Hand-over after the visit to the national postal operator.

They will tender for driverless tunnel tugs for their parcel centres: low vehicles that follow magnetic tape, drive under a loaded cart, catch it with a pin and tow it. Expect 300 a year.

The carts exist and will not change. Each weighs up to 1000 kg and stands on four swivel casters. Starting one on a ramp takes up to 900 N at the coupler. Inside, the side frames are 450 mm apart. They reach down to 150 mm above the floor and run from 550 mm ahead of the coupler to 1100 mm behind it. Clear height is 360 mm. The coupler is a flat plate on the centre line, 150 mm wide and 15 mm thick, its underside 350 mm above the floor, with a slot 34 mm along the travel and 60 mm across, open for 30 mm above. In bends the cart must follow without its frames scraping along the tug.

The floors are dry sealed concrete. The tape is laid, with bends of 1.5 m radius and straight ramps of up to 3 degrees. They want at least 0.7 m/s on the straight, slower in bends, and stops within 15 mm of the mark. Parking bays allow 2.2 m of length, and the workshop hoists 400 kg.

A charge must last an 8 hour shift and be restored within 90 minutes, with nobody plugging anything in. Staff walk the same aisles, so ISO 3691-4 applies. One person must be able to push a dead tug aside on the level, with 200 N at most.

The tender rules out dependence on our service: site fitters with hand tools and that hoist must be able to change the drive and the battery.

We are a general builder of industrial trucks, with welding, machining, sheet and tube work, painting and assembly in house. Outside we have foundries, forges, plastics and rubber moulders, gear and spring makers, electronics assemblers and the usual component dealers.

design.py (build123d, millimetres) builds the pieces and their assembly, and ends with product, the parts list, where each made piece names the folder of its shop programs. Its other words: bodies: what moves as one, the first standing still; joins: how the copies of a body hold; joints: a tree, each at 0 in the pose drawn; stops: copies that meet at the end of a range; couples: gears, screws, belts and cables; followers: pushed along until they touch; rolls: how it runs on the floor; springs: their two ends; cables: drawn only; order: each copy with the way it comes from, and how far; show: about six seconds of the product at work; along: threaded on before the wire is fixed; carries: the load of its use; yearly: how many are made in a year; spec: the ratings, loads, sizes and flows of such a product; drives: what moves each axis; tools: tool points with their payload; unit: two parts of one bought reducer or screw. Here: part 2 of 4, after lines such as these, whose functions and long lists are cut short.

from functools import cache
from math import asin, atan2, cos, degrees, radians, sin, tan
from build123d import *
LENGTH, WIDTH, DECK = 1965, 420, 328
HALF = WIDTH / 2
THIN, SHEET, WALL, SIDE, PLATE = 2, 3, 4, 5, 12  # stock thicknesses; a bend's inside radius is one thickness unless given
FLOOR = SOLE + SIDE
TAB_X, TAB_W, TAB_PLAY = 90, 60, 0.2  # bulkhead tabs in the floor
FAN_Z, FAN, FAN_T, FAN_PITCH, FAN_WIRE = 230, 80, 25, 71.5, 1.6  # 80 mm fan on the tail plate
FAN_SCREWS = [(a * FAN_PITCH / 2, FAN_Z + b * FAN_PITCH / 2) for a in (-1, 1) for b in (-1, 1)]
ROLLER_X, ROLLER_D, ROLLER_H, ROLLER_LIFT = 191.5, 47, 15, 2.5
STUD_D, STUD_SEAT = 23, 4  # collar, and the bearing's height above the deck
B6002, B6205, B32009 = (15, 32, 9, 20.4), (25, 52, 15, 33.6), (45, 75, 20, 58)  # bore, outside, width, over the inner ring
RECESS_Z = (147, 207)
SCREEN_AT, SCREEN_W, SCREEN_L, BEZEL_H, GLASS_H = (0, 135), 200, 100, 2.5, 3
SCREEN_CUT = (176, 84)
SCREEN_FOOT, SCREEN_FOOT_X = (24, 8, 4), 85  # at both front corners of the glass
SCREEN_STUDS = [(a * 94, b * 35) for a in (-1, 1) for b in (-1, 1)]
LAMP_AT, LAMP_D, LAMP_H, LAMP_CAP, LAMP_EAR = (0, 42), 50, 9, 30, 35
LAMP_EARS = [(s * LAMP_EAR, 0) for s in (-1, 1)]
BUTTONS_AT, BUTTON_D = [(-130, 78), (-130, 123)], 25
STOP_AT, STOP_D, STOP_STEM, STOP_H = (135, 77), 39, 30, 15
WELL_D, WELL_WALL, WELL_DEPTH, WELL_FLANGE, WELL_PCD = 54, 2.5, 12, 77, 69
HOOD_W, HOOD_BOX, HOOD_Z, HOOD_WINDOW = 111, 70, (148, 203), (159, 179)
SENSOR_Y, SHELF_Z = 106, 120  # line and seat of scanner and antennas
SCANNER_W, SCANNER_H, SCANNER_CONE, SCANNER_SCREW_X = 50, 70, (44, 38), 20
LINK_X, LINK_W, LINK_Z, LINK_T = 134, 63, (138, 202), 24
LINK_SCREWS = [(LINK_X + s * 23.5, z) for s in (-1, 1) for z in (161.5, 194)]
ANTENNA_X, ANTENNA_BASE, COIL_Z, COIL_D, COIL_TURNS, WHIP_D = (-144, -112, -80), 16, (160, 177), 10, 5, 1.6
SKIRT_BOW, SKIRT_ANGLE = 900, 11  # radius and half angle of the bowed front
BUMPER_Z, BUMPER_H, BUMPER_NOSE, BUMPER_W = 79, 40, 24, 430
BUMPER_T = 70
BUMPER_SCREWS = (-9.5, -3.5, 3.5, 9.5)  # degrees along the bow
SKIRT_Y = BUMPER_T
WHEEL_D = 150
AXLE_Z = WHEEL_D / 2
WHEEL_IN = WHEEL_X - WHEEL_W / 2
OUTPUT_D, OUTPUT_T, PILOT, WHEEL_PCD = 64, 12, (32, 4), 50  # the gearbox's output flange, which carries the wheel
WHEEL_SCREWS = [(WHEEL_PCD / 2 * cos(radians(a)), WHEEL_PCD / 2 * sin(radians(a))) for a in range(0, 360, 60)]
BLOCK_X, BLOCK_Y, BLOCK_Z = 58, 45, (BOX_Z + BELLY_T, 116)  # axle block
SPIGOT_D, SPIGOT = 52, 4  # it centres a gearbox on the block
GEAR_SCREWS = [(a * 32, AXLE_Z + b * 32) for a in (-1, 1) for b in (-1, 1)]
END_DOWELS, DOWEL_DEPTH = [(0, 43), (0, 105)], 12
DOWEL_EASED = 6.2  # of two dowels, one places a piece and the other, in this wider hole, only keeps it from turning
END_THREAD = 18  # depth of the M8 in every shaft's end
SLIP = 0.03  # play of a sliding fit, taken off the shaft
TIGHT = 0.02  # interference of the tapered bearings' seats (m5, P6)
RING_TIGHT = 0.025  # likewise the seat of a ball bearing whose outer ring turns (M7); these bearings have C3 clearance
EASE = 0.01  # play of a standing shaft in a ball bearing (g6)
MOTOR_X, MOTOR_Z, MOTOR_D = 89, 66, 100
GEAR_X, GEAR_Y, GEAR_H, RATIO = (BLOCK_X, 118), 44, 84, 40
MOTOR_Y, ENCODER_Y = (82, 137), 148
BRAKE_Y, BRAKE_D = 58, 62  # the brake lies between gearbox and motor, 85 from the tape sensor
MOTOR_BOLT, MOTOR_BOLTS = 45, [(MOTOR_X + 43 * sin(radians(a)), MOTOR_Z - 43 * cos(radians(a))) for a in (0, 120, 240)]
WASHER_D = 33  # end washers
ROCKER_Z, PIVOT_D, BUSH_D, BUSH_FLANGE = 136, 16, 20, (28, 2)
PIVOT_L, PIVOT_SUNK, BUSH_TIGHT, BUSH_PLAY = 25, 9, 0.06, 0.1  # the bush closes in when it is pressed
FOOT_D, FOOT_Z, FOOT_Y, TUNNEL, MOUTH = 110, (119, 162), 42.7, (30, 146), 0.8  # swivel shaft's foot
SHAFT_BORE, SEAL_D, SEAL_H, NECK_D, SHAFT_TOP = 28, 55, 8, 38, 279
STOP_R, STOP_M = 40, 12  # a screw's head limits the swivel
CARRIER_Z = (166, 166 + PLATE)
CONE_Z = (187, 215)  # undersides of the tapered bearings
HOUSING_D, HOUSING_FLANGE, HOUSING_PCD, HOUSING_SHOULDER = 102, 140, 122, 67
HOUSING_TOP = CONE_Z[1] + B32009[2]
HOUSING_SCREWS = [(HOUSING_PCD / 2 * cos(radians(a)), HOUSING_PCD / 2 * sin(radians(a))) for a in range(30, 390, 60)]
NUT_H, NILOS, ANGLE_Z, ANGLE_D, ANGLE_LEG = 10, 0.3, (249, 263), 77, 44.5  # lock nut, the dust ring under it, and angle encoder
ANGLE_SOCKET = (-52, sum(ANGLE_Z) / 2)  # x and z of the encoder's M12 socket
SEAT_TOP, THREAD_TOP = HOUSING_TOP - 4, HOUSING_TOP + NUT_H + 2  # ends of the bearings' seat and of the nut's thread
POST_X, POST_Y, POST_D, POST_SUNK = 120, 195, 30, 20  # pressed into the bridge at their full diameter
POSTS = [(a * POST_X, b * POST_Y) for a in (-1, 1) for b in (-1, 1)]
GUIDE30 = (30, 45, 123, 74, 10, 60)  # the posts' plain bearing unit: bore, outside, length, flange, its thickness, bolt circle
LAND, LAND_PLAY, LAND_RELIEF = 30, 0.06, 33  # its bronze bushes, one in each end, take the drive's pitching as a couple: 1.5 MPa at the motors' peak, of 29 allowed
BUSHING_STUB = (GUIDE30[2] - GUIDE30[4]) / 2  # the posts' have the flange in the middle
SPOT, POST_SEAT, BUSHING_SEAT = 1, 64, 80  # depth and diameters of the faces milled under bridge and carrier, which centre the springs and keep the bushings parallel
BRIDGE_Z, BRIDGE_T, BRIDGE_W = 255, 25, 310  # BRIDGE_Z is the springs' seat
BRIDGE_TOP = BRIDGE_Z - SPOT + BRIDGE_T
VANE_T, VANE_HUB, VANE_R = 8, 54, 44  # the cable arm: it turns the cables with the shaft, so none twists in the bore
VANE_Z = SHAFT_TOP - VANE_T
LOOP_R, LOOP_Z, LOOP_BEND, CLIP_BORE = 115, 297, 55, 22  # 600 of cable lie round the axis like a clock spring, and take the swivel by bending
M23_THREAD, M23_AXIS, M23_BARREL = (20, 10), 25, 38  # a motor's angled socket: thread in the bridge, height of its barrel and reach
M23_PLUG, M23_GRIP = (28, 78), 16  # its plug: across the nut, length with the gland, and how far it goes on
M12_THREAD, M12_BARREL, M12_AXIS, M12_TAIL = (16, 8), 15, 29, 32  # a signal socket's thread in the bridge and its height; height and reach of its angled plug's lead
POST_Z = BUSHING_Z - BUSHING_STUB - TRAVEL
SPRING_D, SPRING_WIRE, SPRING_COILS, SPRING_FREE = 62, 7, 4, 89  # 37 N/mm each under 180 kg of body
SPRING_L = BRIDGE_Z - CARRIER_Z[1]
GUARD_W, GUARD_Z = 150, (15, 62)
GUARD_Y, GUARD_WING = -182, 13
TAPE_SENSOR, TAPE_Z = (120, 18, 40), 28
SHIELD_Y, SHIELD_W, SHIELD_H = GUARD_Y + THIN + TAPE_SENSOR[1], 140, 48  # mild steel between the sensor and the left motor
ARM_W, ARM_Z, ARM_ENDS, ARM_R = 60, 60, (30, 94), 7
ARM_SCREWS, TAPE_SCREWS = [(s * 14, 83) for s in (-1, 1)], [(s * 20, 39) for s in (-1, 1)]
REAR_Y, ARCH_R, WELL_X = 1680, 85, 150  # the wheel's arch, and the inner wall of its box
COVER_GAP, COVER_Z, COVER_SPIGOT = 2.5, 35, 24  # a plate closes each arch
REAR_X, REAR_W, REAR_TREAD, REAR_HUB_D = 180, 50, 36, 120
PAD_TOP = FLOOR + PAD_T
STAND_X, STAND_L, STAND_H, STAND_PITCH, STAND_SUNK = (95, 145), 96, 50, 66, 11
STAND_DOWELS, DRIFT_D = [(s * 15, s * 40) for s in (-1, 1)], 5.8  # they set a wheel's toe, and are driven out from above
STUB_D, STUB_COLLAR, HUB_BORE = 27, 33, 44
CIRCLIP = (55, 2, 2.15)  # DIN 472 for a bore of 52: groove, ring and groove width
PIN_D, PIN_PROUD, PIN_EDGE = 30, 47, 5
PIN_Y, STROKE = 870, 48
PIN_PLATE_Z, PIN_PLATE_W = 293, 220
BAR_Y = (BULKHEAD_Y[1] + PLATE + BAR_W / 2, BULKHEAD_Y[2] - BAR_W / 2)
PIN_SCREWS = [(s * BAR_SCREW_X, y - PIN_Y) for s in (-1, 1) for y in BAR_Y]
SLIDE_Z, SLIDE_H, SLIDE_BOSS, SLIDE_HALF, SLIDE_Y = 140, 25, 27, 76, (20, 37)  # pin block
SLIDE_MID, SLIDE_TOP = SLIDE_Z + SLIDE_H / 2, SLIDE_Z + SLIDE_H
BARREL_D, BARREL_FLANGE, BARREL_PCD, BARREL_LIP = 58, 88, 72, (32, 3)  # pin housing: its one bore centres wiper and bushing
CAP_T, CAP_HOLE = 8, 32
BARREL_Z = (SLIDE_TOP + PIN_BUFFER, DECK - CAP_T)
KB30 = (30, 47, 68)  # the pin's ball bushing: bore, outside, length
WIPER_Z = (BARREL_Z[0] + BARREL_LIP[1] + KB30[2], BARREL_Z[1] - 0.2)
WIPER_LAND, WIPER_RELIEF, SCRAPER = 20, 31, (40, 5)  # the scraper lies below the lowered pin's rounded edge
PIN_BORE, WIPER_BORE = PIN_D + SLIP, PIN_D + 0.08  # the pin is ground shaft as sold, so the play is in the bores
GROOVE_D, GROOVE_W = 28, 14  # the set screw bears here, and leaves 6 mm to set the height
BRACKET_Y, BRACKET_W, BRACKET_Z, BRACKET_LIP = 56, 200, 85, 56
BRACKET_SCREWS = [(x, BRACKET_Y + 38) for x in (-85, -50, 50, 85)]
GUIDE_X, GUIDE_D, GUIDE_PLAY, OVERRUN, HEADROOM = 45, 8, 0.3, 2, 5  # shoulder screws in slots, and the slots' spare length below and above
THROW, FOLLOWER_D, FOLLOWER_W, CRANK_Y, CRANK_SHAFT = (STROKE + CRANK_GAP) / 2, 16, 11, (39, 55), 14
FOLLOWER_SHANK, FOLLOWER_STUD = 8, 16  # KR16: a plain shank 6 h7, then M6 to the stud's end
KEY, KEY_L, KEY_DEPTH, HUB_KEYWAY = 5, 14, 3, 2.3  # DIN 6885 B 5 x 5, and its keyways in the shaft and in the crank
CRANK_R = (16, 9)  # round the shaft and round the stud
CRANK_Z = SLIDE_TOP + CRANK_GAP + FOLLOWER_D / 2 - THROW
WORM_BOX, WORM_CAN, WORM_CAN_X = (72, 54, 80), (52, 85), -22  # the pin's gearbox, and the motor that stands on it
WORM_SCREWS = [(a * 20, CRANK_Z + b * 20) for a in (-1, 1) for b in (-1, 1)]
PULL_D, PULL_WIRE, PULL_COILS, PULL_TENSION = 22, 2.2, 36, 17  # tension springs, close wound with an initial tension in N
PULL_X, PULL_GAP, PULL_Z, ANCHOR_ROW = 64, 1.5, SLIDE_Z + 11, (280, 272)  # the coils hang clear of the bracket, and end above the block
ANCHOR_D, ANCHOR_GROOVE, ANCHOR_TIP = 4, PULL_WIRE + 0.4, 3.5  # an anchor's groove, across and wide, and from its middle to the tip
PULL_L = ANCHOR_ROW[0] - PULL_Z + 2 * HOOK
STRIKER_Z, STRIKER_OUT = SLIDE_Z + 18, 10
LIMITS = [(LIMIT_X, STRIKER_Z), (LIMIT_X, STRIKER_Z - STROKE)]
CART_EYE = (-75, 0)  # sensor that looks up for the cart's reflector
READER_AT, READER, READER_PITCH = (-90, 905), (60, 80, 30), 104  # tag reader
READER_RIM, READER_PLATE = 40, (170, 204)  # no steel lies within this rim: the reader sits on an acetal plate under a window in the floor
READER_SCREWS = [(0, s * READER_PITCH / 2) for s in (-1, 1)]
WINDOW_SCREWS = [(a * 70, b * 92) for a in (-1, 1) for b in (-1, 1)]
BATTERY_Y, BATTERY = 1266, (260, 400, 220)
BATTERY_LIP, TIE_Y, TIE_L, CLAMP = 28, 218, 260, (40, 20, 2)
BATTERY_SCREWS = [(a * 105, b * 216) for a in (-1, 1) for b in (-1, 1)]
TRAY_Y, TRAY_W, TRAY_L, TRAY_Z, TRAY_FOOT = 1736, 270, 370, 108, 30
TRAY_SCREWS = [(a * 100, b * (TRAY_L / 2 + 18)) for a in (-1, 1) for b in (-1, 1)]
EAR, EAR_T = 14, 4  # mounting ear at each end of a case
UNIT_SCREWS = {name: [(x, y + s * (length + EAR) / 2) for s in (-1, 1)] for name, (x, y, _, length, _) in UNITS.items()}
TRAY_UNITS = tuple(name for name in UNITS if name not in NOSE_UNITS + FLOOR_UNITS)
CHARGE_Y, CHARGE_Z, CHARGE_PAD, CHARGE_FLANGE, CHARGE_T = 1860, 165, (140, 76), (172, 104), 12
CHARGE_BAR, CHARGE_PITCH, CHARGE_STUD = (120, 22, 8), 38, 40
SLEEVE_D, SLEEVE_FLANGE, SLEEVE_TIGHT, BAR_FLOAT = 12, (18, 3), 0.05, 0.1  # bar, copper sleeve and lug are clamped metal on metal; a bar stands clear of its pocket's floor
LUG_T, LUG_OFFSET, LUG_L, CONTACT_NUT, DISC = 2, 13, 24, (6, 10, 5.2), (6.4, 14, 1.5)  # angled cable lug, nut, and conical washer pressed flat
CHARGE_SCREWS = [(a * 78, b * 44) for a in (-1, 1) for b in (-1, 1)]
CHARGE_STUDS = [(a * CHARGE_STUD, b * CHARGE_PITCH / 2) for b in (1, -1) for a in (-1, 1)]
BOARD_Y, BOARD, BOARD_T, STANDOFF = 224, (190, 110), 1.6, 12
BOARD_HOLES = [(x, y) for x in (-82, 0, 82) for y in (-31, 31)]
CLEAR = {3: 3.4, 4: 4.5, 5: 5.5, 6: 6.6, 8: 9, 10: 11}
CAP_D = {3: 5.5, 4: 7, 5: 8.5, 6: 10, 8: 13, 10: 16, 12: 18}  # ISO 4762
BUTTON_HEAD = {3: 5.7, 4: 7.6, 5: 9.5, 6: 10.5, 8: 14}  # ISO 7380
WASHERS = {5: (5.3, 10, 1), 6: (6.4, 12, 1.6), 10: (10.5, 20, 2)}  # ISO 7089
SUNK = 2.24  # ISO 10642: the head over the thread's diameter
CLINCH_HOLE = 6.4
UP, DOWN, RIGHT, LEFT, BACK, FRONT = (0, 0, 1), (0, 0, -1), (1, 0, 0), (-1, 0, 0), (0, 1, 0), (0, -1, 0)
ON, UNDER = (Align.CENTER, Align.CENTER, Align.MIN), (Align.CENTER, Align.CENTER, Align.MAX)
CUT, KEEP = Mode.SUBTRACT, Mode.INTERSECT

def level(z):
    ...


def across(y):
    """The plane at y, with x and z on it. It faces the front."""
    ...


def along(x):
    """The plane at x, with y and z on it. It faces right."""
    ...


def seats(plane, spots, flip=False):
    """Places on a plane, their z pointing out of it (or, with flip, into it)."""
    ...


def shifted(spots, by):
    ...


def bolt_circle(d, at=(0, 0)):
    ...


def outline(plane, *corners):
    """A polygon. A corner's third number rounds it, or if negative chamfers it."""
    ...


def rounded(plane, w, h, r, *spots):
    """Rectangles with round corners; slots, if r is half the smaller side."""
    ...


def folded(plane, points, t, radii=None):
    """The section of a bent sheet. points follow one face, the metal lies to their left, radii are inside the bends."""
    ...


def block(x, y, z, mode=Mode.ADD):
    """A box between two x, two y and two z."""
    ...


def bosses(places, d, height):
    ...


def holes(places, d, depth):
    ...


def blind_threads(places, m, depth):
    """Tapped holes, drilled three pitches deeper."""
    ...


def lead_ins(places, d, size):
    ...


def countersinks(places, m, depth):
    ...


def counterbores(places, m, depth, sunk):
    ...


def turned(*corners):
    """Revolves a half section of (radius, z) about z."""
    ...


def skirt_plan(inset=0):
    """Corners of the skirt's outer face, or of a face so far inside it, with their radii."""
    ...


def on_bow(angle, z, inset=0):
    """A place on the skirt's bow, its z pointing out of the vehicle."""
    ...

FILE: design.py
def make_sensor_arm():
    root, tip = -BLOCK_Y - PLATE, SHIELD_Y + THIN
    with BuildPart() as part:
        section = folded(along(0), [(root - SIDE, ARM_ENDS[1]), (root - SIDE, ARM_Z), (tip, ARM_Z), (tip, ARM_ENDS[0])], SIDE, [ARM_R] * 2)
        extrude(section, ARM_W / 2, both=True)
        slots = rounded(across(root), CLEAR[5], CLEAR[5] + 5, CLEAR[5] / 2, *ARM_SCREWS)  # they set the sensor's height
        extrude(slots, SIDE, mode=CUT)
        holes(seats(across(tip), TAPE_SCREWS), 4, SIDE)
    return part.part


def make_sensor_shield():
    with BuildPart() as part:
        extrude(rounded(across(0), SHIELD_W, SHIELD_H, 3, (0, TAPE_Z + SHIELD_H / 2)), THIN, dir=BACK)
        holes(seats(across(0), TAPE_SCREWS), CLEAR[4], THIN)
    return part.part


def make_sensor_guard():
    x = GUARD_W / 2
    with BuildPart() as part:
        extrude(folded(level(GUARD_Z[0]), [(-x, GUARD_WING), (-x, 0), (x, 0), (x, GUARD_WING)], THIN), GUARD_Z[1] - GUARD_Z[0], dir=UP)
        holes(seats(across(0), TAPE_SCREWS), CLEAR[4], THIN)
    return part.part


# ================================================================ swivel and suspension
def swivel_blank():
    """The shaft as it leaves the lathe."""
    seat, screw, neck, bore = (B32009[0] + TIGHT) / 2, B32009[0] / 2, (NECK_D - SLIP) / 2, SHAFT_BORE / 2
    with BuildPart() as part:
        turned((bore, TUNNEL[1] + MOUTH), (bore + MOUTH, TUNNEL[1]), (bore + MOUTH, FOOT_Z[0]),  # this leaves a chamfer in the tunnel's roof
               (FOOT_D / 2, FOOT_Z[0]), (FOOT_D / 2, FOOT_Z[1], -0.5), (SEAL_D / 2, FOOT_Z[1], 2), (SEAL_D / 2, CONE_Z[0], -0.5), (seat, CONE_Z[0]),
               (seat, SEAT_TOP), (screw, SEAT_TOP + 1), (screw, THREAD_TOP, -1), (neck, THREAD_TOP), (neck, SHAFT_TOP, -0.5), (bore, SHAFT_TOP, -1.5))  # M45 x 1.5 for the KM9 nut
    return part.part


def make_swivel_shaft():
    blank = swivel_blank()
    with BuildPart() as part:
        add(blank)
        for s in (-1, 1):
            block((-FOOT_D, FOOT_D), (s * FOOT_Y, s * FOOT_D), FOOT_Z, CUT)
            pivot = seats(across(s * FOOT_Y), [(0, ROCKER_Z)], s > 0)
            holes(pivot, 12, FOOT_Y - TUNNEL[0] / 2)
            holes(pivot, PIVOT_D, PIVOT_SUNK)  # the shoulder bears here, not the thread
        block((-FOOT_D, FOOT_D), (-TUNNEL[0] / 2, TUNNEL[0] / 2), (FOOT_Z[0], TUNNEL[1]), CUT)  # the cables leave to both sides
        holes([Pos(STOP_R, 0, FOOT_Z[1])], STOP_M, FOOT_Z[1] - TUNNEL[1])
    return part.part


def make_swivel_housing():
    seat, foot, a, b = (B32009[1] - TIGHT) / 2, CARRIER_Z[1], CONE_Z[0] + B32009[2], CONE_Z[1]
    with BuildPart() as part:
        turned((seat, foot, -0.5), (HOUSING_FLANGE / 2, foot, -0.5), (HOUSING_FLANGE / 2, foot + PLATE, -0.5), (HOUSING_D / 2, foot + PLATE, 2), (HOUSING_D / 2, HOUSING_TOP, -0.5),
               (seat, HOUSING_TOP, -0.5), (seat, b), (HOUSING_SHOULDER / 2, b), (HOUSING_SHOULDER / 2, a), (seat, a))
        holes(seats(level(foot + PLATE), HOUSING_SCREWS), CLEAR[8], PLATE)
        blind_threads(seats(level(HOUSING_TOP), [(0, s * ANGLE_LEG) for s in (-1, 1)]), 4, 10)
    return part.part


def make_carrier():
    top, lobe, head = level(PLATE), GUIDE30[3] / 2 + 2, CAP_D[STOP_M] / 2
    x, y, waist = POST_X + lobe, POST_Y + lobe, HOUSING_FLANGE / 2 + 20
    quarter = [(waist, waist, 40), (x, POST_Y - lobe, lobe), (x, y, lobe), (POST_X - lobe, y, lobe), (30, POST_Y - lobe, 30)]
    half = [(a, -b, r) for a, b, r in quarter[::-1]] + quarter
    with BuildPart() as part:
        extrude(outline(level(0), *half, *[(-a, -b, r) for a, b, r in half]), PLATE)
        holes([top.location], SEAL_D + 5, PLATE)
        with BuildSketch() as sector:  # its ends stop the swivel
            Circle(STOP_R + head + 2)
            split(bisect_by=along(-head))
        extrude(sector.sketch, PLATE, mode=CUT)
        holes(seats(top, HOUSING_SCREWS), 8, PLATE)
        holes(seats(level(0), POSTS, True), BUSHING_SEAT, SPOT)
        holes(seats(top, POSTS), GUIDE30[1] + 1, PLATE)  # wide: each bushing is tightened once it is on its post
        holes(seats(top, [spot for post in POSTS for spot in bolt_circle(GUIDE30[5], post)]), 6, PLATE)
    return part.part


def make_cable_arm():
    top = level(VANE_T)
    with BuildPart() as part:
        bosses([Pos()], VANE_HUB, VANE_T)
        extrude(rounded(level(0), 20, VANE_R + 10, 10, (0, (VANE_R + 10) / 2)), VANE_T)
        holes([top.location], NECK_D + TAB_PLAY, VANE_T)
        holes(seats(top, [(0, VANE_R)]), 5, VANE_T)
        holes(seats(along(VANE_HUB / 2), [(0, VANE_T / 2)]), 4, VANE_HUB / 2)
    return part.part


def make_post():
    """Cut from hard-chromed shaft, ground to h6 as sold. It leaves the bridge at z = 0."""
    r, top, foot = POST_D / 2, POST_SUNK, POST_Z - BRIDGE_Z
    with BuildPart() as part:
        turned((0, foot), (r, foot, -1), (r, top, -1), (0, top))
        blind_threads([Pos(0, 0, top), Pos(0, 0, foot) * Rot(180, 0, 0)], 8, END_THREAD)
    return part.part


def make_rebound_washer():
    return ring(CLEAR[8], GUIDE30[1], SIDE)


def make_suspension_spring():
    """The coils as a tube."""
    return ring(SPRING_D - 2 * SPRING_WIRE, SPRING_D, SPRING_L)


# ================================================================ rear wheels
def make_axle_stand():
    width, top = STAND_X[1] - STAND_X[0], level(STAND_H)
    with BuildPart() as part:
        Box(width, STAND_L, STAND_H, align=ON)
        bore = seats(along(width / 2), [(0, AXLE_Z - PAD_TOP)])
        holes(bore, STUB_D, width)
        lead_ins(bore, STUB_D, 0.5)
        counterbores(seats(top, [(0, s * STAND_PITCH / 2) for s in (-1, 1)]), 10, STAND_H, STAND_SUNK)
        holes(seats(level(0), STAND_DOWELS[:1], True), DOWEL_EASED, DOWEL_DEPTH)
        holes(seats(level(0), STAND_DOWELS[1:], True), 6, DOWEL_DEPTH)
        holes(seats(top, STAND_DOWELS), DRIFT_D, STAND_H)
    return part.part


def make_stub_axle():
    """z is the distance from the vehicle's middle."""
    shank, seat, a, b = (STUB_D - SLIP) / 2, (B6205[0] - EASE) / 2, STAND_X[0] + 1, REAR_X + B6205[2] - 0.5
    shoulder = REAR_X - B6205[2]
    with BuildPart() as part:
        turned((0, a), (shank, a, -1), (shank, STAND_X[1]), (STUB_COLLAR / 2, STAND_X[1]), (STUB_COLLAR / 2, shoulder), (seat, shoulder), (seat, b, -1), (0, b))
        blind_threads([Pos(0, 0, b), Pos(0, 0, a) * Rot(180, 0, 0)], 8, END_THREAD)
    return part.part


def make_rear_hub():
    """Its middle is z = 0; the bearings go in from -z."""
    w, seat, deep, (groove, _, wide) = REAR_W / 2, (B6205[1] - RING_TIGHT) / 2, B6205[2], CIRCLIP
    with BuildPart() as part:
        turned((seat, -w, -0.5), (REAR_HUB_D / 2, -w), (REAR_HUB_D / 2, w), (HUB_BORE / 2, w, -1), (HUB_BORE / 2, deep), (seat, deep),
               (seat, -deep), (groove / 2, -deep), (groove / 2, -deep - wide), (seat, -deep - wide))
    return part.part


def make_rear_tread():
    r, w, flat = WHEEL_D / 2, REAR_W / 2, REAR_TREAD / 2
    with BuildPart() as part:
        turned((REAR_HUB_D / 2, -w), (REAR_HUB_D / 2 + 1, -w), (r, -flat, 1), (r, flat, 1), (REAR_HUB_D / 2 + 1, w), (REAR_HUB_D / 2, w))
    return part.part


def make_cover_boss():
    """It clamps the wheel's bearings, and carries the cover. Its outer face is z = 0."""
    bore, r, foot = CLEAR[8] / 2, WASHER_D / 2, REAR_X + B6205[2] - HALF
    with BuildPart() as part:
        turned((bore, foot), (r, foot), (r, -SHEET), (COVER_SPIGOT / 2, -SHEET), (COVER_SPIGOT / 2, 0), (SUNK * 4, 0), (bore, bore - SUNK * 4))
    return part.part


def make_wheel_cover():
    """The axle is z, the outer face z = 0, and y is up."""
    r, low = ARCH_R - COVER_GAP, COVER_Z - AXLE_Z
    with BuildPart() as part:
        with BuildSketch() as face:
            with BuildLine():
                Polyline((-r, 0), (-r, low), (r, low), (r, 0))
                ThreePointArc((r, 0), (0, r), (-r, 0))
            make_face()
            fillet(face.vertices().group_by(Axis.Y)[0], 10)
        extrude(amount=SHEET, dir=DOWN)
        holes([Pos()], COVER_SPIGOT + 2 * TAB_PLAY, SHEET)
    return part.part


def make_tow_pin():
    """Cut from hard-chromed ground shaft. Its foot is z = 0."""
    r, top, a, b = PIN_D / 2, DECK + PIN_PROUD - SLIDE_Z, (SLIDE_H - GROOVE_W) / 2, (SLIDE_H + GROOVE_W) / 2
    with BuildPart() as part:
        turned((0, 0), (r, 0, -1), (r, a), (GROOVE_D / 2, a), (GROOVE_D / 2, b), (r, b), (r, top, PIN_EDGE), (0, top))
    return part.part


def make_pin_block():
    front, back = SLIDE_Y
    x, r = SLIDE_HALF, SLIDE_BOSS
    rear = across(back)
    with BuildPart() as part:
        extrude(outline(level(0), (-x, back), (-x, front), (-r, front, 9), (-r, -r, 18), (r, -r, 18), (r, front, 9), (x, front), (x, back)), SLIDE_H)
        holes([Pos(0, 0, SLIDE_H)], PIN_BORE, SLIDE_H)
        lead_ins([Pos(0, 0, SLIDE_H)], PIN_BORE, 0.5)
        holes(seats(across(-r), [(0, SLIDE_H / 2)]), 8, r)
        holes(seats(rear, [(s * GUIDE_X, SLIDE_H / 2) for s in (-1, 1)], True), 6, back - front)
        holes(seats(rear, [(s * PULL_X, PULL_Z - SLIDE_Z) for s in (-1, 1)], True), 4, back - front)
        blind_threads(seats(along(x), [((front + back) / 2, STRIKER_Z - SLIDE_Z)]), 6, 14)
    return part.part


def make_crank():
    """The shaft's axis is z, the stud's lies toward +y."""
    t, (big, small) = CRANK_Y[1] - CRANK_Y[0], CRANK_R
    lean = asin((big - small) / THROW)
    flank = [(big * cos(lean), big * sin(lean)), (small * cos(lean), THROW + small * sin(lean))]
    with BuildPart() as part:
        extrude(outline(level(0), *flank, *[(-x, y) for x, y in flank[::-1]]), t)
        bosses([Pos(0, 0)], 2 * big, t)
        bosses([Pos(0, THROW)], 2 * small, t)
        holes([Pos(0, 0, t)], CRANK_SHAFT, t)
        block((0, CRANK_SHAFT / 2 + HUB_KEYWAY), (-KEY / 2, KEY / 2), (0, t), CUT)
        holes([Pos(0, THROW, t)], 6, t)  # reamed H7 for the stud's shank, tapped M6 behind it
        holes(seats(across(-big), [(0, t / 2)]), 5, big)
    return part.part


def make_pin_housing():
    (low, high), seat, (hole, lip), flange = BARREL_Z, KB30[1] / 2, BARREL_LIP, PIN_PLATE_Z + PLATE
    with BuildPart() as part:
        turned((hole / 2, low, -0.5), (BARREL_D / 2, low, -1), (BARREL_D / 2, flange), (BARREL_FLANGE / 2, flange, -0.5), (BARREL_FLANGE / 2, high, -0.5),
               (seat, high, -1), (seat, low + lip), (hole / 2, low + lip))
        holes(seats(level(high), bolt_circle(BARREL_PCD)), CLEAR[6], high - flange)
    return part.part


def make_wiper():
    """Its short land takes the cart's pull under the deck, and the ball bushing the pin's foot: neither takes a moment."""
    h, outside, bore, relief, seat = WIPER_Z[1] - WIPER_Z[0], (KB30[1] - SLIP) / 2, WIPER_BORE / 2, WIPER_RELIEF / 2, SCRAPER[0] / 2
    land = h - SCRAPER[1]
    with BuildPart() as part:
        turned((relief, 0, -0.5), (outside, 0, -0.5), (outside, h, -0.5), (seat, h, -0.5), (seat, land), (bore, land), (bore, land - WIPER_LAND), (relief, land - WIPER_LAND - 2))
    return part.part


def make_pin_cap():
    with BuildPart() as part:
        turned((CAP_HOLE / 2, 0), (BARREL_FLANGE / 2, 0), (BARREL_FLANGE / 2, CAP_T), (CAP_HOLE / 2, CAP_T))
        countersinks(seats(level(CAP_T), bolt_circle(BARREL_PCD)), 6, CAP_T)
    return part.part

def make_pin_plate():
    a, b, top = BAR_Y[0] - PIN_Y - 13, BAR_Y[1] - PIN_Y + 13, level(PLATE)
    with BuildPart() as part:
        extrude(rounded(level(0), PIN_PLATE_W, b - a, 10, (0, (a + b) / 2)), PLATE)
        holes([top.location], BARREL_D + 0.4, PLATE)
        holes(seats(top, bolt_circle(BARREL_PCD) + BRACKET_SCREWS), 6, PLATE)
        holes(seats(top, PIN_SCREWS), CLEAR[8], PLATE)
        holes(seats(top, [CART_EYE]), 18, PLATE)  # M18 x 1
    return part.part


def make_pin_bracket():
    wall, slot = across(BRACKET_Y), GUIDE_D + GUIDE_PLAY
    run = HEADROOM + STROKE + OVERRUN
    with BuildPart() as part:
        section = folded(along(0), [(BRACKET_Y + BRACKET_LIP, PIN_PLATE_Z), (BRACKET_Y, PIN_PLATE_Z), (BRACKET_Y, BRACKET_Z)], SIDE)
        extrude(section, BRACKET_W / 2, both=True)
        slots = rounded(wall, slot, run + GUIDE_D, slot / 2, *[(s * GUIDE_X, SLIDE_MID + HEADROOM - run / 2) for s in (-1, 1)])
        extrude(slots, SIDE, dir=BACK, mode=CUT)
        holes(seats(wall, [(0, CRANK_Z)]), 22.4, SIDE)
        countersinks(seats(wall, WORM_SCREWS), 4, SIDE)
        holes(seats(wall, [(s * PULL_X, z) for s in (-1, 1) for z in ANCHOR_ROW]), 4, SIDE)
        holes(seats(wall, LIMITS), 8, SIDE)  # M8 x 1
        extrude(rounded(level(PIN_PLATE_Z), CLEAR[6], 12, CLEAR[6] / 2, *BRACKET_SCREWS), -SIDE, mode=CUT)  # they set the gap under the guide screws' heads
    return part.part


def make_pin_spring():
    r, wire = (PULL_D - PULL_WIRE) / 2, PULL_WIRE / 2
    with BuildPart() as part:
        turned((r - wire, 2 * r - wire), (r + wire, 2 * r - wire), (r + wire, PULL_L - 2 * r + wire), (r - wire, PULL_L - 2 * r + wire))
        for z, s in ((r, 1), (PULL_L - r, -1)):
            with BuildSketch(level(z)) as section:
                with Locations((r, 0)):
                    Circle(wire)
            revolve(section.sketch, Axis((0, 0, z), (0, s, 0)), 180)
            bosses(seats(level(z), [(-r, 0)], s < 0), PULL_WIRE, r)
        block((-PULL_D, PULL_D), (-PULL_D, PULL_D), (0, PULL_L), KEEP)  # its length runs to the middle of the hooks' wire
    return part.part


# ================================================================ guide rollers
def make_guide_roller():
    """The deck is z = 0."""
    low, top, seat, lip = ROLLER_LIFT, ROLLER_LIFT + ROLLER_H, (B6002[1] - RING_TIGHT) / 2, STUD_SEAT + B6002[2]
    with BuildPart() as part:
        turned((seat, low, -0.5), (ROLLER_D / 2, low, -0.7), (ROLLER_D / 2, top, -0.7), (13, top, -0.5), (13, lip), (seat, lip))
    return part.part


def make_roller_stud():
    seat, top = (B6002[0] - EASE) / 2, STUD_SEAT + B6002[2] - 0.2
    with BuildPart() as part:
        turned((4.25, 0), (STUD_D / 2, 0), (STUD_D / 2, ROLLER_LIFT), (9.5, ROLLER_LIFT), (9.5, STUD_SEAT), (seat, STUD_SEAT), (seat, top, -0.5), (4.25, top))
    return part.part


# ================================================================ trays and contacts
def make_battery_tray():
    x, y = BATTERY[0] / 2 + 2 * SHEET + 0.5, BATTERY[1] / 2 + 2 * SHEET + 0.5
    with BuildPart() as part:
        extrude(folded(across(0), [(-x, BATTERY_LIP), (-x, 0), (x, 0), (x, BATTERY_LIP)], SHEET), y - 3 * SHEET, both=True)
        extrude(folded(along(0), [(-y, BATTERY_LIP), (-y, 0), (y, 0), (y, BATTERY_LIP)], SHEET), 75, both=True)
        extrude(rounded(level(0), 36, 2 * (BATTERY_SCREWS[-1][1] + 12), 5, *[(x, 0) for x, _ in BATTERY_SCREWS[1:3]]), SHEET)
        holes(seats(level(SHEET), BATTERY_SCREWS), CLEAR[6], SHEET)
    return part.part


def make_battery_clamp():
    w, h, wall = CLAMP
    with BuildPart() as part:
        extrude(rounded(across(0), w, h, 2 * wall), TIE_Y + 13, both=True)
        extrude(rounded(across(0), w - 2 * wall, h - 2 * wall, wall), TIE_Y + 13, both=True, mode=CUT)
        holes(seats(level(h / 2), [(0, s * TIE_Y) for s in (-1, 1)]), CLEAR[8], h)
    return part.part


def make_electrics_tray():
    y, foot, low, high = TRAY_L / 2 - SHEET, TRAY_L / 2 + TRAY_FOOT, FLOOR, TRAY_Z - SHEET
    with BuildPart() as part:
        extrude(folded(along(0), [(-foot, low), (-y, low), (-y, high), (y, high), (y, low), (foot, low)], SHEET), TRAY_W / 2, both=True)
        holes(seats(level(low + SHEET), TRAY_SCREWS), CLEAR[6], SHEET)
        holes(seats(level(TRAY_Z), shifted([spot for name in TRAY_UNITS for spot in UNIT_SCREWS[name]], (0, -TRAY_Y))), 4, SHEET)
    return part.part


def make_reader_plate():
    """Its top, which lies under the floor, is z = 0."""
    with BuildPart() as part:
        extrude(rounded(level(0), *READER_PLATE, 10), -SIDE)
        countersinks(seats(level(-SIDE), WINDOW_SCREWS, True), 5, SIDE)
        countersinks(seats(level(-SIDE), READER_SCREWS, True), 4, SIDE)
    return part.part


def make_charge_block():
    """Its face, flush with the side member, is z = 0."""
    length, width, depth = CHARGE_BAR
    with BuildPart() as part:
        extrude(rounded(level(-SIDE), *CHARGE_FLANGE, 0), -CHARGE_T)
        extrude(rounded(level(0), *CHARGE_PAD, 6), -SIDE)
        extrude(rounded(level(0), length + 0.4, width + 0.4, 6.2, *[(0, s * CHARGE_PITCH / 2) for s in (-1, 1)]), -depth - BAR_FLOAT, mode=CUT)
        holes(seats(level(0), CHARGE_STUDS), SLEEVE_D, SIDE + CHARGE_T)
        holes(seats(level(-SIDE), CHARGE_SCREWS), CLEAR[5], CHARGE_T)
    return part.part


def make_charge_bar():
    length, width, depth = CHARGE_BAR
    with BuildPart() as part:
        extrude(rounded(level(0), length, width, 6), -depth)
        countersinks(seats(level(0), [(s * CHARGE_STUD, 0) for s in (-1, 1)]), 6, depth)
    return part.part


def make_contact_sleeve():
    """Its flange lies on z = 0, behind the block."""
    bore, outside, (flange, t), foot = CLEAR[6] / 2, (SLEEVE_D + SLEEVE_TIGHT) / 2, SLEEVE_FLANGE, CHARGE_BAR[2] - SIDE - CHARGE_T
    with BuildPart() as part:
        turned((bore, foot), (outside, foot, -0.3), (outside, 0), (flange / 2, 0), (flange / 2, t), (bore, t))
    return part.part


def make_controller_board():
    with BuildPart() as part:
        extrude(rounded(level(0), *BOARD, 0), BOARD_T)
        holes(seats(level(BOARD_T), BOARD_HOLES), 3.2, BOARD_T)
    return part.part


# ================================================================ standard parts
def hexagon(z, flats, height, mode=Mode.ADD):
    with BuildSketch(level(z)) as sketch:
        RegularPolygon(flats / 2, 6, major_radius=False)
    extrude(sketch.sketch, height, mode=mode)


@cache
def cap_screw(m, length):
    with BuildPart() as part:
        turned((0, -length), (m / 2, -length, -0.1 * m), (m / 2, 0), (CAP_D[m] / 2, 0), (CAP_D[m] / 2, m, -0.09 * m), (0, m))
        hexagon(m, 0.8 * m, -0.55 * m, CUT)
    return part.part


@cache
def button_screw(m, length):
    r, h = BUTTON_HEAD[m] / 2, 0.55 * m
    with BuildPart() as part:
        with BuildSketch(Plane.XZ):
            with BuildLine():
                Polyline((0.4 * r, h), (0, h), (0, -length), (0.4 * m, -length), (m / 2, 0.1 * m - length), (m / 2, 0), (r, 0), (r, 0.15 * h))
                RadiusArc((0.4 * r, h), (r, 0.15 * h), 1.2 * r)
            make_face()
        revolve(axis=Axis.Z)
        hexagon(h, 0.58 * m, -0.6 * h, CUT)
    return part.part


@cache
def low_screw(m, length, high):
    """DIN 7984."""
    with BuildPart() as part:
        turned((0, -length), (m / 2, -length, -0.1 * m), (m / 2, 0), (CAP_D[m] / 2, 0), (CAP_D[m] / 2, high, -0.3), (0, high))
        hexagon(high, 0.625 * m, -0.75 * high, CUT)
    return part.part


@cache
def sunk_screw(m, length):
    r = SUNK * m / 2
    with BuildPart() as part:
        turned((0, -length), (m / 2, -length, -0.1 * m), (m / 2, m / 2 - r), (r, 0), (0, 0))
        hexagon(0, 0.62 * m, -0.4 * m, CUT)
    return part.part


@cache
def set_screw(m, length):
    with BuildPart() as part:
        turned((0, -length), (m / 2, -length, -0.1 * m), (m / 2, 0), (0, 0))
        hexagon(0, m / 2, -m / 2, CUT)
    return part.part


@cache
def shoulder_screw(d, length, m, thread, head, high):
    """ISO 7379; the shoulder's end is z = 0."""
    with BuildPart() as part:
        turned((0, -thread), (m / 2, -thread, -0.1 * m), (m / 2, 0), ((d - SLIP) / 2, 0), ((d - SLIP) / 2, length), (head / 2, length), (head / 2, length + high, -0.5), (0, length + high))
        hexagon(length + high, d / 2, -0.6 * high, CUT)
    return part.part


@cache
def nut(m, flats, height):
    with BuildPart() as part:
        hexagon(0, flats, height)
        holes([Pos(0, 0, height)], m, height)
    return part.part


@cache
def nylon_nut(m, flats, body, height):
    with BuildPart() as part:
        hexagon(0, flats, body)
        turned((0, body), (0.47 * flats, body), (0.4 * flats, height), (0, height))
        holes([Pos(0, 0, height)], m, height)
    return part.part


@cache
def ring(bore, outside, height):
    with BuildPart() as part:
        turned((bore / 2, 0), (outside / 2, 0), (outside / 2, height), (bore / 2, height))
    return part.part


@cache
def rod(d, length):
    with BuildPart() as part:
        turned((0, 0), (d / 2, 0, -0.1 * d), (d / 2, length, -0.1 * d), (0, length))
    return part.part


@cache
def inner_ring(bearing):
    bore, _, width, over = bearing
    with BuildPart() as part:
        turned((bore / 2, 0, -0.6), (over / 2, 0), (over / 2, width), (bore / 2, width, -0.6))
    return part.part


@cache
def outer_ring(bearing):
    _, outside, width, over = bearing
    with BuildPart() as part:
        turned((over / 2 + 0.3, 0), (outside / 2, 0, -0.6), (outside / 2, width, -0.6), (over / 2 + 0.3, width))
    return part.part


def make_post_bushing():
    """Its flange's counterbored face is z = 0."""
    bore, outside, length, flange, t, circle = GUIDE30
    top, foot, land, relief = BUSHING_STUB, BUSHING_STUB - length, (bore + LAND_PLAY) / 2, LAND_RELIEF / 2
    with BuildPart() as part:
        turned((land, top, -0.5), (outside / 2, top), (outside / 2, foot, -0.5), (land, foot, -0.5), (land, foot + LAND), (relief, foot + LAND), (relief, top - LAND), (land, top - LAND))
        turned((outside / 2 - 1, 0), (flange / 2, 0), (flange / 2, -t), (outside / 2 - 1, -t))
        counterbores(seats(level(0), bolt_circle(circle)), 6, t, 6)
    return part.part


def make_pin_bushing():
    bore, outside, length = KB30[0] / 2 + 0.02, (KB30[1] - EASE) / 2, KB30[2]
    with BuildPart() as part:
        turned((bore, 0, -0.5), (outside, 0, -0.6), (outside, length, -0.6), (bore, length, -0.5))
    return part.part


def make_standoff():
    with BuildPart() as part:
        hexagon(0, 5.5, STANDOFF)
        turned((0, -6), (1.5, -6, -0.3), (1.5, 0), (0, 0))
        holes([Pos(0, 0, STANDOFF)], 3, 7)
    return part.part


def make_tie_rod():
    with BuildPart() as part:
        turned((0, -TIE_L), (4, -TIE_L, -0.6), (4, 0, -0.6), (0, 0))
    return part.part


def make_clinch_nut():
    with BuildPart() as part:
        turned((2.5, -0.9), (CLINCH_HOLE / 2, -0.9), (CLINCH_HOLE / 2, 0), (4.35, 0), (4.35, 2), (2.5, 2))
    return part.part


def make_key():
    with BuildPart() as part:
        extrude(rounded(along(CRANK_SHAFT / 2 - KEY_DEPTH), KEY, KEY_L, 0), KEY)
    return part.part


def make_circlip():
    with BuildPart() as part:
        turned((23, 0), (CIRCLIP[0] / 2, 0), (CIRCLIP[0] / 2, CIRCLIP[1]), (23, CIRCLIP[1]))
        block((0, CIRCLIP[0]), (-6, 6), (0, CIRCLIP[1]), CUT)
    return part.part


def make_lock_nut():
    with BuildPart() as part:
        turned((B32009[0] / 2, 0), (28, 0), (32.5, 2.5), (32.5, NUT_H), (B32009[0] / 2, NUT_H))
        with PolarLocations(32.5, 4):
            Box(5, 6, NUT_H, align=ON, mode=CUT)
    return part.part


def make_dust_ring():
    with BuildPart() as part:
        turned((B32009[0] / 2 + 0.05, 0), (B32009[3] / 2, 0), (B32009[3] / 2, 0.1), (36, 0.1), (36, NILOS), (B32009[0] / 2 + 0.05, NILOS))
    return part.part


@cache
def grommet(hole, bore, t):
    neck, lip = hole / 2, hole / 2 + 1.5
    with BuildPart() as part:
        turned((bore / 2, 2, 0.8), (lip + 1, 2), (lip + 1, 0), (neck, 0), (neck, -t), (lip, -t), (neck - 1, -t - 2), (bore / 2, -t - 2, 0.8))
    return part.part


def make_cable_clamp():
    """Its seat is z = 0, and the cables run along y."""
    eye = LOOP_Z - BRIDGE_TOP
    with BuildPart() as part:
        turned((0, -7), (2.5, -7, -0.5), (2.5, 0), (5, 0), (5, eye), (0, eye))
        bosses(seats(across(6), [(0, eye)]), CLIP_BORE + 4, 12)
        holes(seats(across(-6), [(0, eye)]), CLIP_BORE, 12)
    return part.part


def make_drive_socket():
    """M23, angled; its head turns on its threaded foot. Its seat is z = 0, and its barrel points to +x."""
    d, length = M23_THREAD
    with BuildPart() as part:
        turned((0, -length), (d / 2, -length, -0.8), (d / 2, 0), (12.5, 0), (12.5, M23_AXIS + 13, 4), (0, M23_AXIS + 13))
        hexagon(0, 26, 5)
        bosses(seats(along(0), [(0, M23_AXIS)]), 23, M23_BARREL)
    return part.part


def make_drive_plug():
    """M23: coupling nut, body and gland. Its mouth is z = 0."""
    d, length = M23_PLUG
    with BuildPart() as part:
        turned((11.5, 0), (d / 2, 0, -1), (d / 2, 24, -1), (12, 24), (12, length - 16), (0, length - 16), (0, M23_GRIP), (11.5, M23_GRIP))
        hexagon(length - 16, 22, 16)
    return part.part


def make_signal_socket():
    """M12; its seat is z = 0."""
    d, length = M12_THREAD
    with BuildPart() as part:
        turned((0, -length), (d / 2, -length, -0.8), (d / 2, 0), (6, 0), (6, M12_BARREL, -0.5), (0, M12_BARREL))
        hexagon(0, 19, 4)
    return part.part


def make_signal_plug():
    """M12, angled, in its socket's axes; its lead points to +x."""
    with BuildPart() as part:
        turned((6, 6), (7.5, 6, -0.5), (7.5, 18, -0.5), (7, 18), (7, M12_AXIS + 8, 3), (0, M12_AXIS + 8), (0, M12_BARREL), (6, M12_BARREL))
        bosses(seats(along(0), [(0, M12_AXIS)]), 12, M12_TAIL)
    return part.part


def make_cable_lug():
    """Its barrel stands toward +y of the stud."""
    with BuildPart() as part:
        extrude(rounded(level(0), 12, LUG_OFFSET + 12, 6, (0, LUG_OFFSET / 2)), LUG_T)
        bosses([Pos(0, LUG_OFFSET)], 9, LUG_L)
        holes([Pos(0, 0, LUG_T)], WASHERS[6][0], LUG_T)
    return part.part


def make_spring_post(length):
    a, b = (length - ANCHOR_TIP + s * ANCHOR_GROOVE / 2 for s in (-1, 1))
    with BuildPart() as part:
        turned((0, -5), (2, -5), (2, 0), (3, 0), (3, a), (ANCHOR_D / 2, a), (ANCHOR_D / 2, b), (3, b), (3, length, -0.5), (0, length))
    return part.part


# ================================================================ the right gearmotor, in the drive unit's axes
def on_motor(y):
    """A place on the motor's axis, its z pointing away from the gearbox."""
    return seats(across(y), [(MOTOR_X, MOTOR_Z)], True)


def on_axle(x):
    return seats(along(x), [(0, AXLE_Z)])


def make_gear_case():
    a, b = GEAR_X
    with BuildPart() as part:
        extrude(rounded(along(a), 2 * GEAR_Y, GEAR_H, 8, (0, AXLE_Z)), b - a)
        bosses(on_axle(a - SPIGOT), SPIGOT_D - SLIP, SPIGOT)
        bosses(on_motor(GEAR_Y - 8), 56, BRAKE_Y - GEAR_Y + 8)
        holes(on_axle(b - 12), 70, b - a - 22)
        holes(on_axle(b), 33.1, b - a - 2)
        holes(on_axle(b), OUTPUT_D + 0.1, b - WHEEL_IN + OUTPUT_T + 0.1)
        holes(on_motor(BRAKE_Y), 14.1, BRAKE_Y - 20)
        counterbores(seats(along(b), GEAR_SCREWS), 6, b - a, 7)
    return part.part


def make_gear_output():
    """Shaft, crown wheel and output flange; z is the distance from the unit's middle."""
    a, face, flange, pilot, end = GEAR_X[0] + 2.1, MOTOR_X - 7.5, WHEEL_IN - OUTPUT_T, (PILOT[0] - SLIP) / 2, WHEEL_IN + PILOT[1]
    with BuildPart() as part:
        turned((0, a), (16.5, a), (16.5, face - 12), (34, face - 12), (34, face), (16.5, face), (16.5, flange), (OUTPUT_D / 2, flange), (OUTPUT_D / 2, WHEEL_IN),
               (pilot, WHEEL_IN), (pilot, end, -0.5), (0, end))
        holes(seats(level(WHEEL_IN), WHEEL_SCREWS), 6, OUTPUT_T - 1)
    return part.part


def make_motor_stator():
    a, b = MOTOR_Y
    top = MOTOR_Z + MOTOR_D / 2
    with BuildPart() as part:
        bosses(on_motor(a), MOTOR_D, b - a - 4)
        bosses(on_motor(b - 4), MOTOR_D - 10, 4)
        block((MOTOR_X - 16, MOTOR_X + 16), (a + 12, b - 10), (top - 4, top + 18))  # terminal box
        counterbores(seats(across(b), MOTOR_BOLTS, True), 4, MOTOR_BOLT + 4, 4)
        holes(on_motor(b - 9), 61, b - a - 16)
        holes(on_motor(b), 14.1, b - a)
    return part.part


def make_motor_rotor():
    """Pinion, shaft, brake disc, magnets and encoder disc; z is the distance from the axle."""
    (a, b), disc = MOTOR_Y, BRAKE_Y + 4
    with BuildPart() as part:
        turned((0, 21), (7, 21), (7, disc), (24, disc), (24, disc + 4), (7, disc + 4), (7, a + 8), (30, a + 8), (30, b - 10), (7, b - 10), (7, b),
               (4, b), (4, b + 3), (13, b + 3), (13, b + 5), (0, b + 5))
    return part.part


def make_motor_brake():
    """Its housing is also the motor's flange."""
    length = MOTOR_Y[0] - BRAKE_Y
    with BuildPart() as part:
        bosses(on_motor(BRAKE_Y), BRAKE_D, length)
        bosses(on_motor(MOTOR_Y[0] - 5), MOTOR_D, 5)
        holes(on_motor(BRAKE_Y + 8.2), 50, 4.4)
        holes(on_motor(MOTOR_Y[0]), 16, length)
    return part.part


def make_motor_encoder():
    with BuildPart() as part:
        bosses(on_motor(MOTOR_Y[1]), 36, ENCODER_Y - MOTOR_Y[1])
        holes(on_motor(ENCODER_Y - 4), 28, ENCODER_Y - MOTOR_Y[1] - 4)
    return part.part


# ================================================================ other bought units
def make_angle_encoder():
    a, b = ANGLE_Z
    with BuildPart() as part:
        turned((23.1, a), (ANGLE_D / 2, a), (ANGLE_D / 2, b, -1), (23.1, b))
        legs = [(0, s * ANGLE_LEG) for s in (-1, 1)]
        extrude(rounded(level(a), 12, 18, 2, *[(0, s * (ANGLE_LEG - 3)) for s in (-1, 1)]), 2)
        bosses(seats(level(HOUSING_TOP), legs), 10, a - HOUSING_TOP)
        bosses(seats(along(ANGLE_SOCKET[0]), [(0, ANGLE_SOCKET[1])]), 12, 16)
        holes(seats(level(a + 2), legs), CLEAR[4], a + 2 - HOUSING_TOP)
    return part.part


def make_angle_hub():
    a, b = ANGLE_Z
    with BuildPart() as part:
        turned((NECK_D / 2, a), (23, a), (23, b + 0.3), (25, b + 0.3), (25, VANE_Z), (NECK_D / 2, VANE_Z))
        holes(seats(along(25), [(0, b + 4)]), 4, 8)
    return part.part


def make_tape_sensor():
    w, t, h = TAPE_SENSOR
    with BuildPart() as part:
        extrude(rounded(across(0), w, h, 3, (0, TAPE_Z + h / 2)), t, dir=BACK)
        holes(seats(across(0), TAPE_SCREWS), CLEAR[4], t)
    return part.part


def make_pin_motor():
    """Worm gearbox with its motor above; the mounting face is y = 0."""
    w, depth, h = WORM_BOX
    with BuildPart() as part:
        extrude(rounded(across(0), w, h, 6, (0, CRANK_Z)), depth, dir=BACK)
        bosses(seats(across(0), [(0, CRANK_Z)]), 22, SIDE - 1)
        bosses(seats(level(CRANK_Z + h / 2), [(WORM_CAN_X, depth / 2)]), *WORM_CAN)
        holes(seats(across(1 - SIDE), [(0, CRANK_Z)]), CRANK_SHAFT + 0.04, 30)
        holes(seats(across(0), WORM_SCREWS), 4, 10)
    return part.part


def make_pin_motor_shaft():
    """It points to +z from the mounting face, with its keyway toward +x."""
    out = BRACKET_Y + SIDE - CRANK_Y[0]
    with BuildPart() as part:
        bosses([Pos(0, 0, -25.9)], CRANK_SHAFT - SLIP, 25.9 + out)
        block((CRANK_SHAFT / 2 - KEY_DEPTH, CRANK_SHAFT), (-KEY / 2, KEY / 2), (out - 1 - KEY_L, out - 1), CUT)
    return part.part


def make_follower_stud():
    """KR16: its shoulder is z = 0, and its shank and thread point to -z."""
    with BuildPart() as part:
        turned((0, -FOLLOWER_STUD), (3, -FOLLOWER_STUD, -0.5), (3, 0), (6, 0), (6, 1.9), (4, 1.9), (4, FOLLOWER_W + 2.1), (6, FOLLOWER_W + 2.1), (6, FOLLOWER_W + 3), (0, FOLLOWER_W + 3))
        hexagon(FOLLOWER_W + 3, 3, -3, CUT)
    return part.part


def make_tag_reader():
    w, length, h = READER
    with BuildPart() as part:
        extrude(rounded(level(0), w, length, 4), h)
        extrude(rounded(level(0), 24, READER_PITCH + 14, 4), EAR_T)
        holes(seats(level(EAR_T), READER_SCREWS), CLEAR[4], EAR_T)
    return part.part


def make_scanner():
    w, (low, high), base = SCANNER_W, SCANNER_CONE, HOOD_WINDOW[0] - 2 - SHELF_Z
    with BuildPart() as part:
        extrude(rounded(level(0), w, w, 4), base)
        turned((0, base), (low / 2, base), (high / 2, SCANNER_H - 7), (high / 2 + 1, SCANNER_H - 7), (high / 2 + 1, SCANNER_H, 2), (0, SCANNER_H))
        holes(seats(level(0), [(s * SCANNER_SCREW_X, 0) for s in (-1, 1)], True), 3, 7)
    return part.part


def make_optical_link():
    """Its back is y = 0."""
    a, b = LINK_Z
    face = across(-LINK_T)
    with BuildPart() as part:
        extrude(rounded(across(0), LINK_W, b - a, 5, (0, (a + b) / 2)), LINK_T)
        chamfer(part.faces().sort_by(Axis.Y)[0].edges(), 1)
        counterbores(seats(face, shifted(LINK_SCREWS, (-LINK_X, 0))), 4, LINK_T, 4.5)
        extrude(rounded(face, 9, 17, 1, (0, 178)), -0.6, mode=CUT)
        holes(seats(face, [(0, 166.5)]), 5, 4)
        extrude(rounded(face, 50, 1, 0, (0, 154)), -0.6, mode=CUT)
    return part.part


def make_antenna():
    """Its seat on the shelf is z = 0."""
    a, b, top, r = COIL_Z[0] - SHELF_Z, COIL_Z[1] - SHELF_Z, RECESS_Z[1] - 1.5 - SHELF_Z, (COIL_D - WHIP_D) / 2
    base, wire = RECESS_Z[0] - 1 - SHELF_Z, WHIP_D / 2
    with BuildPart() as part:
        turned((0, -12), (4, -12), (4, 0), (ANTENNA_BASE / 2, 0), (ANTENNA_BASE / 2, base, -2), (wire, base), (wire, a + wire), (0, a + wire))
        with BuildLine():
            helix = Helix((b - a) / COIL_TURNS, b - a, r, center=(0, 0, a))
        with BuildSketch(Plane(helix @ 0, z_dir=helix % 0)):
            Circle(wire)
        sweep(is_frenet=True)
        bosses(seats(along(-wire - 0.2), [(0, a), (0, b)]), WHIP_D + 0.3, r + WHIP_D + 0.5)
        turned((0, b), (wire, b), (wire, top - 4), (1.3, top - 4), (1.3, top), (0, top))
    return part.part


def bumper_path():
    """The skirt's front, as far round the corners as the bumper reaches."""
    a = radians(SKIRT_ANGLE)
    x, knee, r = skirt_plan()[3]
    centre = Vector(x - r, knee + r * tan(radians(90 - SKIRT_ANGLE) / 2), BUMPER_Z)
    end = asin((BUMPER_W / 2 - centre.X) / (r + BUMPER_T))
    bow = Vector(SKIRT_BOW * sin(a), SKIRT_Y + SKIRT_BOW * (1 - cos(a)), BUMPER_Z)
    corner = [centre + Vector(sin(k), -cos(k)) * r for k in (a, (a + end) / 2, end)]
    left = lambda p: Vector(-p.X, p.Y, p.Z)
    with BuildLine() as path:
        ThreePointArc(*map(left, corner[::-1]))
        Line(left(corner[0]), left(bow))
        ThreePointArc(left(bow), (0, SKIRT_Y, BUMPER_Z), bow)
        Line(bow, corner[0])
        ThreePointArc(*corner)
    return path.wire()


def bumper_sweep(*corners):
    """Sweeps a section (depth from the skirt, height from the middle) along the bumper."""
    path = bumper_path()
    start = min((0, 1), key=lambda k: (path @ k).X)
    way = (path % start) * (1 - 2 * start)
    with BuildPart() as part:
        sweep(outline(Plane(path @ start, x_dir=way.cross(Vector(UP)), z_dir=-way), *corners), path)
    return part.part


@cache
def bumper_rail_blank():
    return bumper_sweep((0, -12), (7, -12), (7, 12), (0, 12))


def make_bumper():
    h, nose, t = BUMPER_H / 2, BUMPER_NOSE / 2, BUMPER_T
    return bumper_sweep((0, -h), (t / 2, -h, 20), (t, -nose, 5), (t, nose, 5), (t / 2, h, 20), (0, h), (0, 12), (7, 12), (7, -12), (0, -12))


def make_bumper_rail():
    blank = bumper_rail_blank()
    with BuildPart() as part:
        add(blank)
        holes([on_bow(a, BUMPER_Z, -8) for a in BUMPER_SCREWS], 4, 9)
    return part.part


def make_touchscreen():
    with BuildPart() as part:
        extrude(rounded(level(0), SCREEN_W - 2, SCREEN_L - 2, 5), BEZEL_H)
        extrude(rounded(level(0), *SCREEN_CUT, 2), -28)
        bosses(seats(level(0), SCREEN_STUDS, True), 3, 8)
        w, length, h = SCREEN_FOOT
        feet = [(s * SCREEN_FOOT_X, -(SCREEN_L + length) / 2) for s in (-1, 1)]
        extrude(rounded(level(0), w, length, 1, *feet), h)
        extrude(rounded(level(0), w - 2, length, 0, *shifted(feet, (0, 2))), BEZEL_H)
    return part.part


def make_screen_glass():
    with BuildPart() as part:
        extrude(rounded(level(BEZEL_H), SCREEN_W, SCREEN_L, 3), GLASS_H)
        chamfer(part.faces().sort_by(Axis.Z)[-1].edges(), 0.5)
    return part.part


def make_lamp():
    r = LAMP_D / 2
    with BuildPart() as part:
        with BuildSketch(Plane.XZ):
            with BuildLine():
                Polyline((LAMP_CAP / 2, LAMP_H), (0, LAMP_H), (0, -20), (r, -20), (r, 0))
                RadiusArc((LAMP_CAP / 2, LAMP_H), (r, 0), r - LAMP_CAP / 2 + 0.5)
            make_face()
        revolve(axis=Axis.Z)
        extrude(rounded(level(-SHEET), 2 * LAMP_EAR + 12, 12, 6), -EAR_T)
        holes(seats(level(-SHEET), LAMP_EARS), CLEAR[3], EAR_T)
        holes([Pos(0, 0, LAMP_H)], LAMP_CAP / 2, 4)
    return part.part


def make_lamp_cap():
    with BuildPart() as part:
        turned((0, LAMP_H - 4), (LAMP_CAP / 4, LAMP_H - 4), (LAMP_CAP / 4, LAMP_H), (LAMP_CAP / 2, LAMP_H), (LAMP_CAP / 2, LAMP_H + 2.5, 0.5), (0, LAMP_H + 2.5))
    return part.part


def make_push_button():
    with BuildPart() as part:
        turned((0, -30), (11, -30), (11, 0), (BUTTON_D / 2, 0), (BUTTON_D / 2, 2, -1.5), (9.5, 2), (9.5, 1.4), (8, 1.4), (8, 2), (0, 2))
    return part.part


def make_stop_button():
    """Its seat in the well is z = 0."""
    top, cap, stem = SHEET + WELL_DEPTH + STOP_H, STOP_D / 2, STOP_STEM / 2
    with BuildPart() as part:
        turned((0, -30), (11, -30), (11, 0), (stem, 0), (stem, top - 6), (cap, top - 6, 1), (cap, top - 1, 1.5), (8, top), (0, top))
    return part.part


def make_battery():
    w, length, h = BATTERY
    with BuildPart() as part:
        extrude(rounded(level(0), w, length, 8), h)
        chamfer(part.faces().sort_by(Axis.Z)[-1].edges(), 3)
        bosses(seats(level(h), BATTERY_POLES), 20, 18)
        for s in (-1, 1):  # handles
            block((s * 40, s * 52), (-60, 60), (h, h + 24))
            block((s * 40, s * 52), (-50, 50), (h, h + 16), CUT)
    return part.part


def make_fan():
    with BuildPart() as part:
        extrude(rounded(level(0), FAN, FAN, 4), FAN_T)
        holes([Pos(0, 0, FAN_T)], FAN - 4, FAN_T)
        bosses([Pos(0, 0, 2)], 34, FAN_T - 2)
        with Locations((0, 0, 11)), PolarLocations(26, 7):
            Box(21, 1.5, 18, rotation=(45, 0, 0))
        with Locations((0, 0, FAN_T - 2)):
            Box(FAN - 2, 4, 2, align=ON)
            Box(4, FAN - 2, 2, align=ON)
        holes(seats(level(FAN_T), shifted(FAN_SCREWS, (0, -FAN_Z))), CLEAR[4], FAN_T)
    return part.part

def make_fan_guard():
    with BuildPart() as part:
        for d in range(16, FAN, 12):
            turned((d / 2 - 1, 0), (d / 2 + 0.5, 0), (d / 2 + 0.5, FAN_WIRE), (d / 2 - 1, FAN_WIRE))
        for angle in (45, 135):
            Box(FAN_PITCH * 2 ** 0.5, FAN_WIRE, FAN_WIRE, rotation=(0, 0, angle), align=ON)
        eyes = shifted(FAN_SCREWS, (0, -FAN_Z))
        bosses(seats(level(0), eyes), 8, FAN_WIRE)
        holes(seats(level(FAN_WIRE), eyes), CLEAR[4], FAN_WIRE)
    return part.part


BATTERY_POLES = [(85, 70), (85, 120), (-85, -120)]  # plus, minus and the management's plug
TERMINALS = {  # on top of each case, from its middle
    "Motor driver": {"plus": (45, -70), "minus": (25, -70), "left": (45, -10), "right": (45, 15), "hold": (45, 40),
                     "left back": (-45, -70), "right back": (-45, -45), "bus": (-45, -20), "sto": (-45, 5)},
    "Converter": {"in": (20, 42), "minus": (0, 42), "out": (-15, -42), "fan": (-20, 42)},
    "Main contactor": {"in": (14, 0), "out": (-14, 0), "coil": (0, -16), "mirror": (0, 16)}, "Charge contactor": {"in": (14, 0), "out": (-14, 0), "coil": (0, 16)},
    "Precharge unit": {"in": (9, 24), "out": (-9, 24), "enable": (9, -24), "coil": (-9, -24)},
    "Minus bar": {"battery": (0, -26), "driver": (0, 9), "converter": (0, -9), "charge": (0, 26)},
    "Fuse": {"in": (0, -26), "out": (0, 26)}, "Isolator": {"in": (20, -27), "out": (-20, -27), "charge": (20, 27), "controls": (-20, 27)},
    "Fuse block": {"pack": (9, -8), "bars": (9, 28), "converter": (-9, -28), "precharge": (9, -28)},
    "Brake unit": {"feed": (-15, -40), "brakes": (-15, -15), "hold": (-15, 15), "button": (-15, 40)},
    "Pin fuse": {"in": (0, -8), "out": (0, 8)}, "Pin driver": {"motor": (-15, 20), "run": (15, 12), "plus": (15, 27), "minus": (0, 27)},
    "Radio": {"bus": (15, -20)}, "Voice unit": {"bus": (0, 30)}, "Field relay": {"scanner": (-9, -30), "board": (9, -10), "chain": (9, 20)},
    "Safety relay": {"bumper": (-9, -30), "chain": (9, -30), "board": (-9, -10), "stop": (9, -10), "sto": (-9, 10), "coil": (9, 10), "mirror": (-9, 30), "brake": (9, 30)}}
TERMINAL_H = 8
